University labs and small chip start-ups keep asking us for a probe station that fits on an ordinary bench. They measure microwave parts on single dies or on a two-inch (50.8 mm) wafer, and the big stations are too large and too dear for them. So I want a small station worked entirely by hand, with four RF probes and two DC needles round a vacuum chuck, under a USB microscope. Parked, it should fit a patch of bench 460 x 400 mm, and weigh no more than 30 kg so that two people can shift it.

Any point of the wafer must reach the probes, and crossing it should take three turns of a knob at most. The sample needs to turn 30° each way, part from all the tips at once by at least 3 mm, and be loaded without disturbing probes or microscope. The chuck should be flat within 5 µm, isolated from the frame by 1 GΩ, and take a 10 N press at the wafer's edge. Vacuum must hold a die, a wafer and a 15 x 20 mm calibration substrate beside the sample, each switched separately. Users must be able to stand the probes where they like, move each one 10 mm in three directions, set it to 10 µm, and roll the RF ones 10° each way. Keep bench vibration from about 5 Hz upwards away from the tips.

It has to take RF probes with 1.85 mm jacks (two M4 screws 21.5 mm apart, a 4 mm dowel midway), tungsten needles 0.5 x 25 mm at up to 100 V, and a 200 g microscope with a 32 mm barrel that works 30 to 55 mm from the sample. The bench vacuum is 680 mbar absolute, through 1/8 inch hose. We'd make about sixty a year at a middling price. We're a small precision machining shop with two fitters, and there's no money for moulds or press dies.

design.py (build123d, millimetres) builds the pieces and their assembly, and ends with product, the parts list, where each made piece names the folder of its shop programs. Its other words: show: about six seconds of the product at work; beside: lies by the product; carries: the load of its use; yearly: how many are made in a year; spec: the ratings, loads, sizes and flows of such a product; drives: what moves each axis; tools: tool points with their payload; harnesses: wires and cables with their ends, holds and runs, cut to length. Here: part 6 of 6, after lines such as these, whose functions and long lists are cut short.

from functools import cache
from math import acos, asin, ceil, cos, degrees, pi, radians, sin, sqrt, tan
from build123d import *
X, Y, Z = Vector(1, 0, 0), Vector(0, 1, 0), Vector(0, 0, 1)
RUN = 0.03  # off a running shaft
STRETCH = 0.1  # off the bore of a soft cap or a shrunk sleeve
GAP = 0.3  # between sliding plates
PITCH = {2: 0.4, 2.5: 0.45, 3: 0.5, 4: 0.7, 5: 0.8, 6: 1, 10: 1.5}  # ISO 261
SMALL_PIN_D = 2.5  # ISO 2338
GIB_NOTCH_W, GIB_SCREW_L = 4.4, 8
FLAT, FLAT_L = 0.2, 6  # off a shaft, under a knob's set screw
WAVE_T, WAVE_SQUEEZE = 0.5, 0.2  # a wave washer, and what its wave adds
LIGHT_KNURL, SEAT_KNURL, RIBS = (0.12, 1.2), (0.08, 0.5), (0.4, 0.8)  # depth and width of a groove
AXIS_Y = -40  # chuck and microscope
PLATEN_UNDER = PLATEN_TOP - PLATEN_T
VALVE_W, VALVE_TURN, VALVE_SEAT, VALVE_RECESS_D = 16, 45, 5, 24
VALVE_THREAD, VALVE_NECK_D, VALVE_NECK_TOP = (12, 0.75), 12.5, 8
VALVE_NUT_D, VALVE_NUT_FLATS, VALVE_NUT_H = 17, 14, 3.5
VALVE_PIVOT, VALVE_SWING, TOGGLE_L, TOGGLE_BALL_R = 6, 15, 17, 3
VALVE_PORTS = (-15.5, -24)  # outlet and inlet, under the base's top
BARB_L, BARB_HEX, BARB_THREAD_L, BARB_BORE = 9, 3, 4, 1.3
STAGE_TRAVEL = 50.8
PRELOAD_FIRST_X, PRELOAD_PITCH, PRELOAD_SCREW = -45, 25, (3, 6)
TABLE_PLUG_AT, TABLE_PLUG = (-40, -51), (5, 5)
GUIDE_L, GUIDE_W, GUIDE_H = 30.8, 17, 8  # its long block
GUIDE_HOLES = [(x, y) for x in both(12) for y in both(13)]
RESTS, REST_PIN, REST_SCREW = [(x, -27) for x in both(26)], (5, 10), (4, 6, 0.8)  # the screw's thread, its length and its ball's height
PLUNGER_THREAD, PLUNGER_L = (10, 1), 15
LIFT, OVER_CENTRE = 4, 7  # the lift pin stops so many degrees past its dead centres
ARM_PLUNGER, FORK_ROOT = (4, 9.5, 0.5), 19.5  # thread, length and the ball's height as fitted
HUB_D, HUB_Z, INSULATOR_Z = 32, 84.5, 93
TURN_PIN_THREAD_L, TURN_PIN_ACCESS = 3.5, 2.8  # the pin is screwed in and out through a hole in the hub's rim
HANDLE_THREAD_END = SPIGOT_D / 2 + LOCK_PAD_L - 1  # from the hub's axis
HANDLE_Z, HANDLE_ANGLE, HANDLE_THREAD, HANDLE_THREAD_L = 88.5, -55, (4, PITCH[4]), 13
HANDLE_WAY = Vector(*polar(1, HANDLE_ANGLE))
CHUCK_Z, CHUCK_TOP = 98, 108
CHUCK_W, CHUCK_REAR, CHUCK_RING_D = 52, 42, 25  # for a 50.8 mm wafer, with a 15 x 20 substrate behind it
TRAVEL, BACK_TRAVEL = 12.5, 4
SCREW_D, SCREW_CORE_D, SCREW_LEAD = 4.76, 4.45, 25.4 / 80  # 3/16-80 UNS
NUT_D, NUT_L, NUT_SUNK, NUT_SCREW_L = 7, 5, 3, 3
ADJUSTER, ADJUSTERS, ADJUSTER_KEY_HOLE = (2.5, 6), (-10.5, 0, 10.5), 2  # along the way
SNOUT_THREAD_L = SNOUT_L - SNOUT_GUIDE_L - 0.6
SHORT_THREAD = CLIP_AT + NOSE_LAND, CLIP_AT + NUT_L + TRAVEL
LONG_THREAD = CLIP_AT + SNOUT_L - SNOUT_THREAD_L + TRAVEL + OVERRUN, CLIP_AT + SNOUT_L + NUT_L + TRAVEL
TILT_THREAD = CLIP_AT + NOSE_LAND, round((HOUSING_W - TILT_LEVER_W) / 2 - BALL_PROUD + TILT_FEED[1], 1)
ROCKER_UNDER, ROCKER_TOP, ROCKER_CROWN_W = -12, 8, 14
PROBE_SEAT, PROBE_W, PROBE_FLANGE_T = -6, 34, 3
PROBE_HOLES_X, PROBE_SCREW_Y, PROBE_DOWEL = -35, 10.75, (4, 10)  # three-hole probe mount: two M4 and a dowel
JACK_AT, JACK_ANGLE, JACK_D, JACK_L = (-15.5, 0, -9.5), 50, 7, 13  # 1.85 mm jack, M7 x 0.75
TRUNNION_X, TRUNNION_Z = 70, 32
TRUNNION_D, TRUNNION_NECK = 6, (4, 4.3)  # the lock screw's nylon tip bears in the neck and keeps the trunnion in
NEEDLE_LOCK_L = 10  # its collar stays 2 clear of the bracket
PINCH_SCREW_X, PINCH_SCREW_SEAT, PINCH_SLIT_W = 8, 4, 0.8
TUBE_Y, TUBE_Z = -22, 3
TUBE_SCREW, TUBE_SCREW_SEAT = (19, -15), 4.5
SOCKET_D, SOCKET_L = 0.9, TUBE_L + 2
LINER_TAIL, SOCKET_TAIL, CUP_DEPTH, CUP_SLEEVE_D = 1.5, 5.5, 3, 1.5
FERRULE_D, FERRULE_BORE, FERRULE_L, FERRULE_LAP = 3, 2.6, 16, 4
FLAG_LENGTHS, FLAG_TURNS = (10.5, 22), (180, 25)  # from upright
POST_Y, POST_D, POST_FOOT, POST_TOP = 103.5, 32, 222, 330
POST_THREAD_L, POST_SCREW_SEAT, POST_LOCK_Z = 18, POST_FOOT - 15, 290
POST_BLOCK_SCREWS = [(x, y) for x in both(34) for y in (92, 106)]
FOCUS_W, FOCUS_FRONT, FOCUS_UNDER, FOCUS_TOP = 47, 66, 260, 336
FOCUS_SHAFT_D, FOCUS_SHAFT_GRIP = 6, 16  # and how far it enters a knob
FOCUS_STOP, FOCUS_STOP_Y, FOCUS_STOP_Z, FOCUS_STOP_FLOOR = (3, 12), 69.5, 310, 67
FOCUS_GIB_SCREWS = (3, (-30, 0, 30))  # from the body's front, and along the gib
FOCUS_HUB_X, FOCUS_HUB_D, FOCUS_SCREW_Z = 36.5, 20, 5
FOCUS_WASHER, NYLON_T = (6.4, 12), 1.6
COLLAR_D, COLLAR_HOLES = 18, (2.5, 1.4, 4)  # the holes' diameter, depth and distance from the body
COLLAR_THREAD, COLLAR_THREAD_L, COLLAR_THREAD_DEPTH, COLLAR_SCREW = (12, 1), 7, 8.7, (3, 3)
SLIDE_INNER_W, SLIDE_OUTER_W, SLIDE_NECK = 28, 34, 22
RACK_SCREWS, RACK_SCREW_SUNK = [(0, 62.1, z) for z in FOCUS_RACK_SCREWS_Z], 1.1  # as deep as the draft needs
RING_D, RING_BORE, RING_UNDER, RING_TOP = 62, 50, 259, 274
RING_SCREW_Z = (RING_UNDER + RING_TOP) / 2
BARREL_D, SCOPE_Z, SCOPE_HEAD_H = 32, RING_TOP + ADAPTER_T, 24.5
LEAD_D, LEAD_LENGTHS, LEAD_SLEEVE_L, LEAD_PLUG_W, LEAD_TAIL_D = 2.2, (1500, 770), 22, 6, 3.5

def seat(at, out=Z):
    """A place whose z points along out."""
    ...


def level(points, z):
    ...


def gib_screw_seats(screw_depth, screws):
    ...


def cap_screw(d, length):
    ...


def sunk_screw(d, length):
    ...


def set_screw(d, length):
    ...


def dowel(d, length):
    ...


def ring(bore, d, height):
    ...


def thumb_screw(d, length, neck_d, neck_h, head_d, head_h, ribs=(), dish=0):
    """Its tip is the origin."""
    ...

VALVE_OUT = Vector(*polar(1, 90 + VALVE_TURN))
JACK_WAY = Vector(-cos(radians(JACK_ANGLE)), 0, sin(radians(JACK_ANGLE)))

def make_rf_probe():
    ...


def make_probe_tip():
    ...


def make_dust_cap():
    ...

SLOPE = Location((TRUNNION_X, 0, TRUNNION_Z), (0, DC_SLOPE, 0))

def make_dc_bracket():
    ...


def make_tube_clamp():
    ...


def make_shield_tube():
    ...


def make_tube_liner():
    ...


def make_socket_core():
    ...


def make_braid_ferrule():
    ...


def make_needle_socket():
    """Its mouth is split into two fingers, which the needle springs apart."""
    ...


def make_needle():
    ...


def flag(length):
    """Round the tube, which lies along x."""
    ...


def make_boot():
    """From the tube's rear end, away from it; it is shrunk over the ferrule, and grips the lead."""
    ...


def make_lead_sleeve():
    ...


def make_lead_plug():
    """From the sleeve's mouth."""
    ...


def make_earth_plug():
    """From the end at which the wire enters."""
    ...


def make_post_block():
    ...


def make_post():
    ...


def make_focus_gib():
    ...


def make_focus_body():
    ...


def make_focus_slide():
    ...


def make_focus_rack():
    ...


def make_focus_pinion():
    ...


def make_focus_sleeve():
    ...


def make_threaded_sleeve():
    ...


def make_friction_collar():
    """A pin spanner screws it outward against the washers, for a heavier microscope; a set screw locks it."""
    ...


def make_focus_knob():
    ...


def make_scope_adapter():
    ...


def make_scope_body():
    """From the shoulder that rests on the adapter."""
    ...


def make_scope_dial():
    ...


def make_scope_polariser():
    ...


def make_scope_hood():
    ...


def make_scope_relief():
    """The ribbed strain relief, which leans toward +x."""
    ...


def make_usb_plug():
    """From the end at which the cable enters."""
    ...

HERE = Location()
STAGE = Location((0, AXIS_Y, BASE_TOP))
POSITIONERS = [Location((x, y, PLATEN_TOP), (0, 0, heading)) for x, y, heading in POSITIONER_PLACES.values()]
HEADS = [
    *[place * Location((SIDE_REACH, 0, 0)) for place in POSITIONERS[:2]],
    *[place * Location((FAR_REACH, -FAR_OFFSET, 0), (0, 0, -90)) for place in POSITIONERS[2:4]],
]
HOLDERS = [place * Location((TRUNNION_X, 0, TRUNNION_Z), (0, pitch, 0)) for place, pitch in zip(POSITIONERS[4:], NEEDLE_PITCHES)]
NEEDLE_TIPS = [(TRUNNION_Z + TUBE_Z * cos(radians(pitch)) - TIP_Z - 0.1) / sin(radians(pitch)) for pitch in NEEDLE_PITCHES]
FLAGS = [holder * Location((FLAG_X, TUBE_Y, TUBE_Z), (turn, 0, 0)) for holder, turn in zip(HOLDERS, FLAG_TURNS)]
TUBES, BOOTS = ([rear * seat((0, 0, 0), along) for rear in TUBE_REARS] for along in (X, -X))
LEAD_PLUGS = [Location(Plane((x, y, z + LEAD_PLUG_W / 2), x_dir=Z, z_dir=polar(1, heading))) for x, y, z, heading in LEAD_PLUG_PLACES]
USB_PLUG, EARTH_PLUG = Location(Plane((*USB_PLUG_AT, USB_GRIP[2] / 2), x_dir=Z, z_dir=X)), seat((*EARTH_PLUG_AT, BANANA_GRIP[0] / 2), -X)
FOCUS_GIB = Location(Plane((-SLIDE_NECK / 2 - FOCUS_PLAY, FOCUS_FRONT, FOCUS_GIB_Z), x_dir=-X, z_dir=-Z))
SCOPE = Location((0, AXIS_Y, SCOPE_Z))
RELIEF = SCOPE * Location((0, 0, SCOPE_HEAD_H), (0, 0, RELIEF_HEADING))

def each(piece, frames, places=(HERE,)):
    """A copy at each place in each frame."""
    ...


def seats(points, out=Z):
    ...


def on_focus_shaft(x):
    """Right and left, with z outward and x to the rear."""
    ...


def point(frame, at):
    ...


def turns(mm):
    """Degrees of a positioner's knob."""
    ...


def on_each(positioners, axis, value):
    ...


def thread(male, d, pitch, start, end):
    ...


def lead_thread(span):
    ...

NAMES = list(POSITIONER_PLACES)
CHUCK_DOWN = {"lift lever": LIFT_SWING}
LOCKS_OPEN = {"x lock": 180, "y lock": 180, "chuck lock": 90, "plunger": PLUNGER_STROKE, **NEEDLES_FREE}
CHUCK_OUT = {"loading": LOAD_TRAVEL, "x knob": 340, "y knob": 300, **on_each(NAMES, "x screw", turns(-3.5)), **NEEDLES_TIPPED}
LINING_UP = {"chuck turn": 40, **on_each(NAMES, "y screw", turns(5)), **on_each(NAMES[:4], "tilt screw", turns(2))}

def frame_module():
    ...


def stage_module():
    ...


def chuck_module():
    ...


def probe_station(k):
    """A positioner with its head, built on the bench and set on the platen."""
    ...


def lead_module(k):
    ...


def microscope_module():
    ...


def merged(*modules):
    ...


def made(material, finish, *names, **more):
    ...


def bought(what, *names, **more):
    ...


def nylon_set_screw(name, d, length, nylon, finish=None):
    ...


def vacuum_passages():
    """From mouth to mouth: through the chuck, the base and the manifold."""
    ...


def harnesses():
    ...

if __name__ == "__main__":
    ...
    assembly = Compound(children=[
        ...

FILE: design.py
        *each(dowel(*PROBE_DOWEL), HEADS, [Location((PROBE_HOLES_X, 0, ROCKER_UNDER + 1))]),  # Probe dowel
        *each(make_rf_probe(), HEADS),  # RF probe
        *each(make_probe_tip(), HEADS),  # Probe tip
        *each(cap_screw(4, 8), HEADS, seats([(PROBE_HOLES_X, side * PROBE_SCREW_Y, PROBE_SEAT + PROBE_FLANGE_T) for side in (-1, 1)])),  # Probe screw
        *each(make_dust_cap(), HEADS, [seat(JACK_AT, JACK_WAY)]),  # Dust cap

        *each(make_dc_bracket(), POSITIONERS[4:]),  # DC bracket
        *each(cap_screw(2.5, 8), POSITIONERS[4:], [SLOPE * Location((PINCH_SCREW_X, 0, PINCH_SCREW_SEAT))]),  # Pinch screw
        *each(
            thumb_screw(4, NEEDLE_LOCK_L + 7.5, 8, 3, 12, 4.5), POSITIONERS[4:], [Location((TRUNNION_X, 0, TRUNNION_Z + TRUNNION_NECK[0] / 2))]
        ),  # Needle lock screw
        *each(make_tube_clamp(), HOLDERS),  # Tube clamp
        *each(cap_screw(2.5, 6), HOLDERS, [Location((*TUBE_SCREW, TUBE_SCREW_SEAT))]),  # Tube screw
        *each(make_shield_tube(), TUBES),  # Shield tube
        *each(make_tube_liner(), TUBES),  # Tube liner
        *each(make_needle_socket(), TUBES),  # Needle socket
        *each(make_socket_core(), TUBES),  # Socket core
        *[holder * seat((tip, TUBE_Y, TUBE_Z), -X) * make_needle() for holder, tip in zip(HOLDERS, NEEDLE_TIPS)],  # Needle
        FLAGS[0] * flag(FLAG_LENGTHS[0]),  # Short flag-1
        FLAGS[1] * flag(FLAG_LENGTHS[1]),  # Long flag-1
        *each(ring(SOCKET_D - STRETCH, CUP_SLEEVE_D, SOCKET_TAIL - LINER_TAIL), BOOTS, [Location((0, 0, LINER_TAIL))]),  # Cup sleeve
        *each(make_braid_ferrule(), BOOTS, [Location((0, 0, -FERRULE_LAP))]),  # Braid ferrule
        *each(make_boot(), BOOTS),  # Cable boot
        *each(make_lead_sleeve(), LEAD_PLUGS),  # Lead sleeve
        *each(make_lead_plug(), LEAD_PLUGS, [Location((0, 0, LEAD_SLEEVE_L))]),  # Lead plug

        HERE * make_post_block(),  # Post block-1
        *each(cap_screw(5, 20), seats(level(POST_BLOCK_SCREWS, PLATEN_UNDER), -Z)),  # Post block screw
        Location((0, POST_Y, POST_FOOT)) * make_post(),  # Post-1
        seat((0, POST_Y, POST_SCREW_SEAT), -Z) * cap_screw(10, 30),  # Post screw-1
        HERE * make_focus_body(),  # Focus body-1
        seat((0, POST_Y + (POST_D - RUN) / 2, POST_LOCK_Z), Y) * thumb_screw(6, 31, 14, 8, 30, 11, (24, *RIBS)),  # Post lock screw-1
        seat((SLIDE_NECK / 2 - GAP + FOCUS_STOP[1], FOCUS_STOP_Y, FOCUS_STOP_Z), X) * set_screw(*FOCUS_STOP),  # Focus stop screw-1
        HERE * make_focus_slide(),  # Focus slide-1
        HERE * make_focus_rack(),  # Focus rack-1
        *each(sunk_screw(2, 12), seats(RACK_SCREWS, -Y)),  # Focus rack screw
        FOCUS_GIB * make_focus_gib(),  # Focus gib-1
        *each(set_screw(3, GIB_SCREW_L), [FOCUS_GIB], gib_screw_seats(*FOCUS_GIB_SCREWS)),  # Focus gib screw
        on_focus_shaft(0)[0] * make_focus_pinion(),  # Focus pinion-1
        on_focus_shaft(FOCUS_W / 2)[0] * make_focus_sleeve(),  # Focus sleeve-1
        on_focus_shaft(FOCUS_W / 2)[1] * make_threaded_sleeve(),  # Threaded sleeve-1
        on_focus_shaft(FOCUS_W / 2)[1] * make_friction_collar(),  # Friction collar-1
        on_focus_shaft(FOCUS_W / 2)[1] * seat((COLLAR_D / 2, 0, COLLAR_HOLES[2]), X) * set_screw(*COLLAR_SCREW),  # Collar set screw-1
        *each(ring(*FOCUS_WASHER, NYLON_T), on_focus_shaft(FOCUS_HUB_X - GAP)),  # Focus washer
        *each(ring(*FOCUS_WASHER, WAVE_T + WAVE_SQUEEZE), on_focus_shaft(FOCUS_HUB_X - GAP + NYLON_T)),  # Focus wave washer
        *each(make_focus_knob(), on_focus_shaft(FOCUS_HUB_X)),  # Focus knob
        *each(set_screw(3, 6), on_focus_shaft(FOCUS_HUB_X), [seat((FOCUS_SHAFT_D / 2 - FLAT + 6, 0, FOCUS_SCREW_Z), X)]),  # Focus set screw
        Location((0, AXIS_Y, RING_TOP)) * make_scope_adapter(),  # Microscope adapter-1
        seat((BARREL_D / 2, AXIS_Y, RING_SCREW_Z), X) * thumb_screw(4, 28, 7, 2, 12, 10, (24, *LIGHT_KNURL)),  # Ring screw-1
        SCOPE * make_scope_body(),  # Microscope body-1
        SCOPE * make_scope_dial(),  # Microscope dial-1
        SCOPE * make_scope_polariser(),  # Microscope polariser-1
        SCOPE * make_scope_hood(),  # Microscope hood-1
        RELIEF * make_scope_relief(),  # Microscope relief-1
        USB_PLUG * make_usb_plug(),  # USB plug-1
        EARTH_PLUG * make_earth_plug(),  # Earth plug-1
    ])

ALUMINIUM, STAINLESS, BLACK, BRIGHT, BLACKENED = "aluminium 6061-T6", "stainless steel 303", "black anodised", "stainless steel", "blackened steel"
AGED, TEMPERED = "stainless steel 17-4PH", "alloy steel 42CrMo4"  # both are cut as sold, at about 30 HRC
MICROSCOPE = "USB digital microscope 5 MP, 10-150x, barrel 32, 5 V 1.5 W"
PROBE = "GSG wafer probe 67 GHz with 1.85 mm jack"
PLUNGER = "sprung index plunger M10 x 1, hardened taper pin 5, 8 N"
VALVE = "3/2 toggle valve M5, panel mount, for vacuum"

product = {
    "name": "Compact manual RF/DC probe station",
    "yearly": 60,
    "pieces": {
        **made("mild steel S235", "black paint", "Base"),
        **made("mild steel S235", "chrome", "Platen"),
        **made("mild steel S235", "nickel", "Pole shoe"),
        **made(
            ALUMINIUM, BLACK, "Foot cup", "Left support", "Right support", "Manifold", "Stage bed", "Stage saddle", "Stage cheek", "Stage table",
            "Knob bracket", "Knob bridge", "Stage X knob", "Stage Y knob", "X lock blade", "X lock jaw", "Y lock jaw", "Loading bed", "Carriage", "Pedestal",
            "Sole", "Base deck", "X bed", "Saddle", "X cheek", "Y cheek", "Y rail", "Positioner body", "Z cheek", "Z plate", "X nut block", "Y nut block",
            "Z nut block", "Spring plug", "Short arm", "Cranked arm", "Drop slide", "Tilt plate", "Tilt housing", "Tilt lever", "Left tilt lever", "Rocker",
            "DC bracket", "Tube clamp", "Post block", "Focus body", "Microscope adapter", "X adjusting cheek", "Y adjusting cheek", "Z adjusting cheek",
            "DC plate", "Quill arm"
        ),
        **made("aluminium A356", "black paint", "Focus slide"),
        **made(ALUMINIUM, BLACK, "Chuck hub", threads=[thread(False, *HANDLE_THREAD, *[HANDLE_WAY * r + Z * HANDLE_Z for r in (HUB_D / 2, HANDLE_THREAD_END)])]),
        **made(ALUMINIUM, "aluminium", "Magnet knob"),
        **made("aluminium 5052-H32", "aluminium", "Base spacer"),
        **made("steel DC01", BLACKENED, "Y lock blade"),
        **made("stainless steel 430", BRIGHT, "Magnet rotor"),
        **made("stainless steel 420", BRIGHT, "Bell crank"),
        **made(STAINLESS, BRIGHT, "Quill", "Lift shaft", "Screw knob", "Tilt shaft", "Post"),
        **made(AGED, BRIGHT, "X pinion", "Y rack", "Focus pinion"),
        **made(TEMPERED, BLACKENED, "Y pinion", "X rack"),
        **made("free-cutting steel 11SMnPb30", BLACKENED, "Lift lever"),
        **made(AGED, BRIGHT, "Chuck handle", threads=[thread(True, *HANDLE_THREAD, (0, 0, 0), (0, 0, HANDLE_THREAD_L))]),
        **made("stainless steel 304", BRIGHT, "Chuck"),
        **made("stainless steel 420", BRIGHT, "Lead screw", "Z screw", threads=[lead_thread(SHORT_THREAD)]),
        **made("stainless steel 420", BRIGHT, "Cross screw", threads=[lead_thread(LONG_THREAD)]),
        **made("stainless steel 420", BRIGHT, "Tilt screw", threads=[lead_thread(TILT_THREAD)]),
        **made("phosphor bronze", "bronze", "Lead nut", threads=[thread(False, SCREW_D, SCREW_LEAD, (0, 0, 0), (0, 0, NUT_L))]),
        **made("phosphor bronze", "bronze", "Guide nut", threads=[thread(False, SCREW_D, SCREW_LEAD, (0, 0, NUT_L), (0, 0, -SNOUT_THREAD_L))]),
        **made("phosphor bronze", "bronze", "Pinion bush", "Quill bush", "Crank sleeve"),
        **made("brass C360", "brass", "Focus rack", "Focus gib", "Tilt gib", "Spring guide", "Bore plug"),
        **made("brass C360", "brass", "Threaded sleeve", threads=[thread(True, *COLLAR_THREAD, (0, 0, 0), (0, 0, COLLAR_THREAD_L))]),
        **made("brass C360", "chrome", "Friction collar", threads=[thread(False, *COLLAR_THREAD, (0, 0, 0), (0, 0, COLLAR_THREAD_DEPTH))]),
        **made("brass C360", "chrome", "Focus sleeve"),
        **made("brass C260", "brass", "Shield tube", set=True),
        **made("brass C260", "brass", "Socket core", "Braid ferrule"),
        **made("spring steel", "steel", "Slide spring", "Tilt spring", "Return spring"),
        **made("PEEK", "#b8a88a plastic", "Insulator", "Lock pad"),
        **made("acetal (POM)", "black plastic", "Focus knob"),

        **bought("soft honeycomb elastomer isolator 70 x 33, 16 N/mm, 29 high under 6.5 kg", "Isolator", material="rubber", finish="black rubber"),
        **bought("self-adhesive aluminium type plate 80 x 25", "Front plate", material="aluminium", finish="white paint"),
        **bought("self-adhesive aluminium type plate 61 x 39", "Address plate", material="aluminium", finish="aluminium"),
        **bought("self-adhesive aluminium type plate 32 x 21", "Type plate", material="aluminium", finish="white paint"),
        **bought(
            VALVE, "Valve", material="brass", finish="chrome", grams=45,
            threads=[
                thread(True, *VALVE_THREAD, (0, 0, -VALVE_SEAT), (0, 0, VALVE_NECK_TOP)),
                *[thread(False, 5, PITCH[5], VALVE_OUT * VALVE_W / 2 + Z * z, VALVE_OUT * 3 + Z * z) for z in VALVE_PORTS]
            ]
        ),
        **bought(VALVE, "Valve toggle", material="brass", finish="chrome", grams=3),
        **bought(
            "flanged panel nut M12 x 0.75", "Valve nut", material="brass", finish="chrome",
            threads=[thread(False, *VALVE_THREAD, (0, 0, 0), (0, 0, VALVE_NUT_H))]
        ),
        **bought(
            "nickel-plated barb fitting M5 with gasket, for 1/8 inch hose", "Hose barb", material="brass", finish="chrome",
            threads=[thread(True, 5, PITCH[5], (0, 0, 0), (0, 0, -BARB_THREAD_L))]
        ),
        **bought(
            "nickel-plated barb fitting M3 with gasket, for 1/8 inch hose", "Chuck barb", material="brass", finish="chrome",
            threads=[thread(True, 3, PITCH[3], (0, 0, 0), (0, 0, -BARB_THREAD_L))]
        ),
        **bought(
            "linear ball slide way 32 long: hardened raceways, caged 2.5 mm balls, end stops", "Inner raceway", "Outer raceway", material="steel",
            finish=BLACKENED
        ),
        **bought(
            "linear ball slide way 128 long: hardened raceways, caged 2.5 mm balls, end stops", "Stage X inner raceway", "Stage X outer raceway",
            material="steel", finish="steel"
        ),
        **bought(
            "linear ball slide way 100 long: hardened raceways, caged 2.5 mm balls, end stops", "Stage Y inner raceway", "Stage Y outer raceway",
            material="steel", finish="steel"
        ),
        **bought("miniature linear guide size 7, rail 145, long block", "Rail", material="steel", finish="steel", grams=32),
        **bought(
            "miniature linear guide size 7, rail 145, long block", "Rail block", material="steel", finish="steel", grams=15,
            threads=[thread(False, 2, PITCH[2], (x, y, GUIDE_H), (x, y, GUIDE_H - 3)) for x, y in GUIDE_HOLES]
        ),
        **bought(
            PLUNGER, "Plunger body", material="steel", finish=BLACKENED, grams=10,
            threads=[thread(True, *PLUNGER_THREAD, (0, 0, 0), (0, 0, -PLUNGER_L))]
        ),
        **bought(PLUNGER, "Plunger pin", material="steel", finish="black plastic", grams=11),
        **bought("hardened locating bush 8 x 6 for a taper pin 5", "Index bush", material="steel", finish=BLACKENED),
        **bought(
            "ball-ended thrust screw M4 x 6 with locking patch", "Rest screw", material="steel", finish=BLACKENED,
            threads=[thread(True, 4, PITCH[4], (0, 0, REST_SCREW[2]), (0, 0, REST_SCREW[1]))]
        ),
        **bought(
            "sprung ball plunger M4 x 9 with locking patch, 8 N", "Arm plunger", material="stainless steel", finish=BRIGHT,
            threads=[thread(True, 4, PITCH[4], (0, 0, ARM_PLUNGER[2]), (0, 0, ARM_PLUNGER[1]))]
        ),
        **bought(
            "slotted headless screw with shank, ISO 2342 M2.5 x 10", "Hub pin", material="steel", finish="steel",
            threads=[thread(True, SMALL_PIN_D, PITCH[2.5], (0, 0, 0), (0, 0, TURN_PIN_THREAD_L))]
        ),
        **bought("hardened dowel pin 5 x 10", "Rest pin", material="steel", finish="steel"),
        **bought("hardened, ground guide shaft 6 x 53 with a ring groove", "Lift guide pin", material="steel", finish="steel"),
        **bought("PTFE thrust washer 12 x 6.2 x 0.5", "Return washer", material="PTFE", finish="white plastic"),
        **bought("DIN6799 5", "Guide clip"),
        **bought(
            "knurled thumb screw M4 x 16, head 18", "Stage lock screw", material="steel", finish="black plastic", grams=7,
            threads=[thread(True, 4, PITCH[4], (0, 0, 0), (0, 0, 16))]
        ),
        **bought(
            "thumb screw M4 x 10 with nylon tip, head 12", "Needle lock screw", material="steel", finish=BLACKENED,
            threads=[thread(True, 4, PITCH[4], (0, 0, 0), (0, 0, NEEDLE_LOCK_L))]
        ),
        **bought(
            "knurled thumb screw M4 x 16, head 12", "Ring screw", material="stainless steel", finish=BRIGHT,
            threads=[thread(True, 4, PITCH[4], (0, 0, 0), (0, 0, 16))]
        ),
        **bought(
            "knurled thumb screw M6 x 12, head 30", "Post lock screw", material="steel", finish="black plastic", grams=16,
            threads=[thread(True, 6, PITCH[6], (0, 0, 0), (0, 0, 12))]
        ),
        **bought(PROBE, "RF probe", material="brass", finish="black paint", grams=18),
        **bought(PROBE, "Probe tip", material="brass", finish="brass"),
        **bought("soft dust cap for a 7 mm connector", "Dust cap", material="TPE", finish="#d0102c plastic"),
        **bought("soft end cap for a 5 mm rod, 12 deep", "Handle grip", material="TPE", finish="black plastic"),
        **bought("PTFE sleeve AWG 19, 1.8 x 0.96", "Tube liner", material="PTFE", finish="white plastic"),
        **bought("gold-plated split socket tube 0.9 for 0.5 mm needles", "Needle socket", material="phosphor bronze", finish="brass", flexible=True),
        **bought("tungsten probe needle 0.5 x 25", "Needle", material="tungsten", finish="steel"),
        **bought("heat-shrink cable boot 4", "Cable boot", material="rubber", finish="black rubber"),
        **bought("heat-shrink sleeve 1.6", "Cup sleeve", material="rubber", finish="black rubber"),
        **bought("nylon P-clip for a 2.4 mm cable, M4", "Lead clip", material="nylon", finish="black plastic"),
        **bought("self-adhesive flag marker 12 x 30", "Short flag", material="PVC", finish="white plastic"),
        **bought("self-adhesive flag marker 12 x 50", "Long flag", material="PVC", finish="white plastic"),
        **bought("heat-shrink sleeve 4.8", "Lead sleeve", material="rubber", finish="#d8d8d4 plastic"),
        **bought("SMB cable plug with moulded grip", "Lead plug", material="brass", finish="black plastic", grams=4),
        **bought("moulded USB-A plug of the microscope's cable", "USB plug", material="PVC", finish="black plastic", grams=6),
        **bought("4 mm banana plug with moulded grip", "Earth plug", material="brass", finish="black plastic", grams=5),
        **bought("self-adhesive clip for three 1/8 inch hoses", "Hose clip", material="nylon", finish="black plastic"),
        **bought(MICROSCOPE, "Microscope body", material="aluminium", finish="chrome", grams=105),
        **bought(MICROSCOPE, "Microscope dial", "Microscope polariser", material="ABS", finish="black plastic"),
        **bought(MICROSCOPE, "Microscope hood", material="PC", finish="clear"),
        **bought(MICROSCOPE, "Microscope relief", material="rubber", finish="black rubber"),
        **bought("MAGNET 6x2", "Rotor magnet"),
        **bought("neodymium block magnet 14 x 4 x 2, N42, magnetised across its width", "Sole magnet", material="NdFeB", finish="nickel", grams=0.8),
        **bought("BALL 3", "Thrust ball"),
        **bought("DIN6799 2.3", "Screw clip"),
        **bought("BEARING 683", "Crank roller"),
        **bought("light wave spring washer 9 x 4.3, 30 N", "Rotor washer", material="spring steel", finish="steel", flexible=True),
        **bought("PTFE thrust washer 12 x 4.2 x 0.5", "Rotor thrust washer", material="PTFE", finish="white plastic"),
        **bought("light wave spring washer 12 x 6.4, 30 N", "Focus wave washer", material="spring steel", finish="steel", flexible=True),
        **bought("light wave spring washer 9.5 x 6.2, 30 N", "Tilt wave washer", material="spring steel", finish="steel", flexible=True),
        **bought("shim ring DIN 988 6 x 12 x 0.2", "Tilt shim", material="steel", finish="steel"),
        **bought("PTFE thrust washer 8 x 3.7 x 0.5", "X knob washer", material="PTFE", finish="white plastic"),
        **bought("PTFE thrust washer 12 x 7.2 x 0.5", "Y knob washer", material="PTFE", finish="white plastic"),
        **bought("NYLON M6", "Focus washer"),
        **bought("ISO2338 2.5x8", "Magnet knob pin"),
        **bought("ISO2338 2.5x12", "Lift shaft keeper"),
        **bought("ISO2338 3x12", "Lift pin"),
        **bought("ISO2338 3x16", "Crank pin"),
        **bought("ISO2338 4x10", "Rotor pin"),
        **bought("ISO2338 4x10", "Probe dowel", finish=BRIGHT),
        **bought("ISO2338 4x16", "Support dowel"),
        **bought("ISO2338 5x14", "Loading stop pin"),
        **bought("hardened pull dowel pin 4 x 10, tapped M2", "Stage stop pin", material="steel", finish="steel"),
        **bought("ISO4762 M2x5", "Rail screw", "Rail block screw"),
        **bought("ISO4762 M2.5x6", "Tube screw", "Head keeper screw"),
        **bought("ISO4762 M2.5x8", "Y cheek screw"),
        **bought("ISO4762 M2.5x8", "Pinch screw", finish=BRIGHT),
        **bought("ISO4762 M2.5x12", "X cheek screw", "Y block screw"),
        **bought("ISO4762 M2.5x16", "X block screw", "Z block screw"),
        **bought("ISO4762 M3x8", "Housing screw"),
        **bought("ISO4762 M3x8", "X blade screw", finish=BRIGHT),
        **bought("ISO4762 M3x10", "Stage cheek screw", "Cheek screw", "Drop slide screw", "Quill arm screw"),
        **bought("ISO4762 M3x12", "X jaw screw", "Knob bracket screw", "Arm screw"),
        **bought("ISO4762 M3x16", "X bed screw"),
        **bought("ISO4762 M3x16", "Z block middle screw", finish=BRIGHT),
        **bought("ISO4762 M3x16", "Chuck screw", material="PEEK", finish="#b8a88a plastic"),  # PEEK keeps the chuck isolated
        **bought("ISO4762 M3x25", "Y jaw screw"),
        **bought("ISO4762 M4x8", "Probe screw", finish=BRIGHT),
        **bought("ISO4762 M4x10", "Stage bed screw"),
        **bought("ISO4762 M4x12", "Pedestal screw"),
        **bought("ISO4762 M4x20", "Manifold screw"),
        **bought("ISO4762 M5x12", "Foot screw"),
        **bought("ISO4762 M5x16", "Platen screw"),
        **bought("ISO4762 M5x20", "Post block screw"),
        **bought("ISO4762 M6x16", "Support screw"),
        **bought("ISO4762 M10x30", "Post screw"),
        **bought("ISO10642 M2x12", "Focus rack screw"),
        **bought("ISO10642 M3x8", "X rack screw", "Loading bed screw"),
        **bought("ISO10642 M3x10", "Y rack screw", "Bridge screw", finish=BRIGHT),
        **bought("ISO10642 M3x14", "Body screw"),
        **bought("ISO7380 M2.5x5", "Earth screw", finish=BRIGHT),
        **bought("ISO7380 M3x6", "Y blade screw", finish=BRIGHT),
        **bought("ISO7380 M4x6", "Lead clip screw"),
        **bought("ISO7380 M4x8", "Platen earth screw", finish=BRIGHT),
        **bought("ISO4026 M3x3", "Nut set screw"),
        **bought("ISO4026 M3x6", "Focus set screw"),
        **bought("ISO4026 M3x8", "Knob set screw", "Gib screw"),
        **nylon_set_screw("Focus gib screw", 3, GIB_SCREW_L, "locking patch"),
        **nylon_set_screw("Focus stop screw", *FOCUS_STOP, "locking patch"),
        **nylon_set_screw("Preload screw", *PRELOAD_SCREW, "locking patch"),
        **nylon_set_screw("Adjusting screw", *ADJUSTER, "locking patch"),
        **nylon_set_screw("Collar set screw", *COLLAR_SCREW, "tip"),
        **bought("ISO4026 M4x4", "Leg plug"),
        **bought("ISO4026 M5x5", "Manifold plug"),
        **nylon_set_screw("Table plug", *TABLE_PLUG, "locking patch", BRIGHT),
    },
    **merged(frame_module(), stage_module(), chuck_module(), *map(probe_station, range(len(POSITIONERS))), *map(lead_module, range(2)), microscope_module()),
    "harnesses": harnesses(),
    "beside": ["USB plug-1", "Earth plug-1"],
    "drives": [],  # every axis is worked by hand
    "tools": [{"on": "Chuck-1", "at": point(STAGE, (0, 0, CHUCK_TOP)), "payload_kg": 1}],
    "carries": [{"on": ["Chuck-1"], "newtons": 10}],
    "show": [
        {"move": {**CHUCK_DOWN, **LOCKS_OPEN, **on_each(NAMES, "z screw", turns(8)), "focus knob": 200}, "seconds": 1.1},
        {"move": CHUCK_OUT, "seconds": 1.3},
        {"move": LINING_UP, "seconds": 0.8},
        {"move": dict.fromkeys(LINING_UP, 0) | {f"valve {k + 1}": 2 * VALVE_SWING for k in range(3)}, "seconds": 0.6},
        {"move": dict.fromkeys(CHUCK_OUT, 0), "seconds": 1.2},
        {"move": {**dict.fromkeys(CHUCK_DOWN | LOCKS_OPEN, 0), **on_each(NAMES, "z screw", 0), "focus knob": -280}, "seconds": 1.3},
    ],
    "spec": {
        "grams": 26000,
        "work": [
            *[{"drive": f"{axis} knob", "by": "finger", "out": f"stage {axis}", "travel": STAGE_TRAVEL} for axis in "xy"],
            *[{"drive": f"east {axis} screw", "by": "finger", "out": f"east {axis}", "travel": TRAVEL} for axis in "xyz"],
            {"drive": "lift lever", "by": "finger", "out": "lift", "travel": LIFT, "newtons": 10},
        ],
        "loads": [{"on": "Chuck-1", "newtons": 10, "way": [0, 0, -1], "at": point(STAGE, (CHUCK_W / 2 - 1, 0, CHUCK_TOP))}],  # at the wafer's edge
        "flows": [{"of": "air", "in": start, "out": finish, "bore": 1} for start, finish in vacuum_passages()],
        "wafer": 50.8,
        "mbar": 680,
        "range_c": [15, 30],
        "mates": [["Chuck-1", "wafer chuck 50.8", point(STAGE, (0, 0, CHUCK_TOP)), [0, 0, 1]]],
    },
}
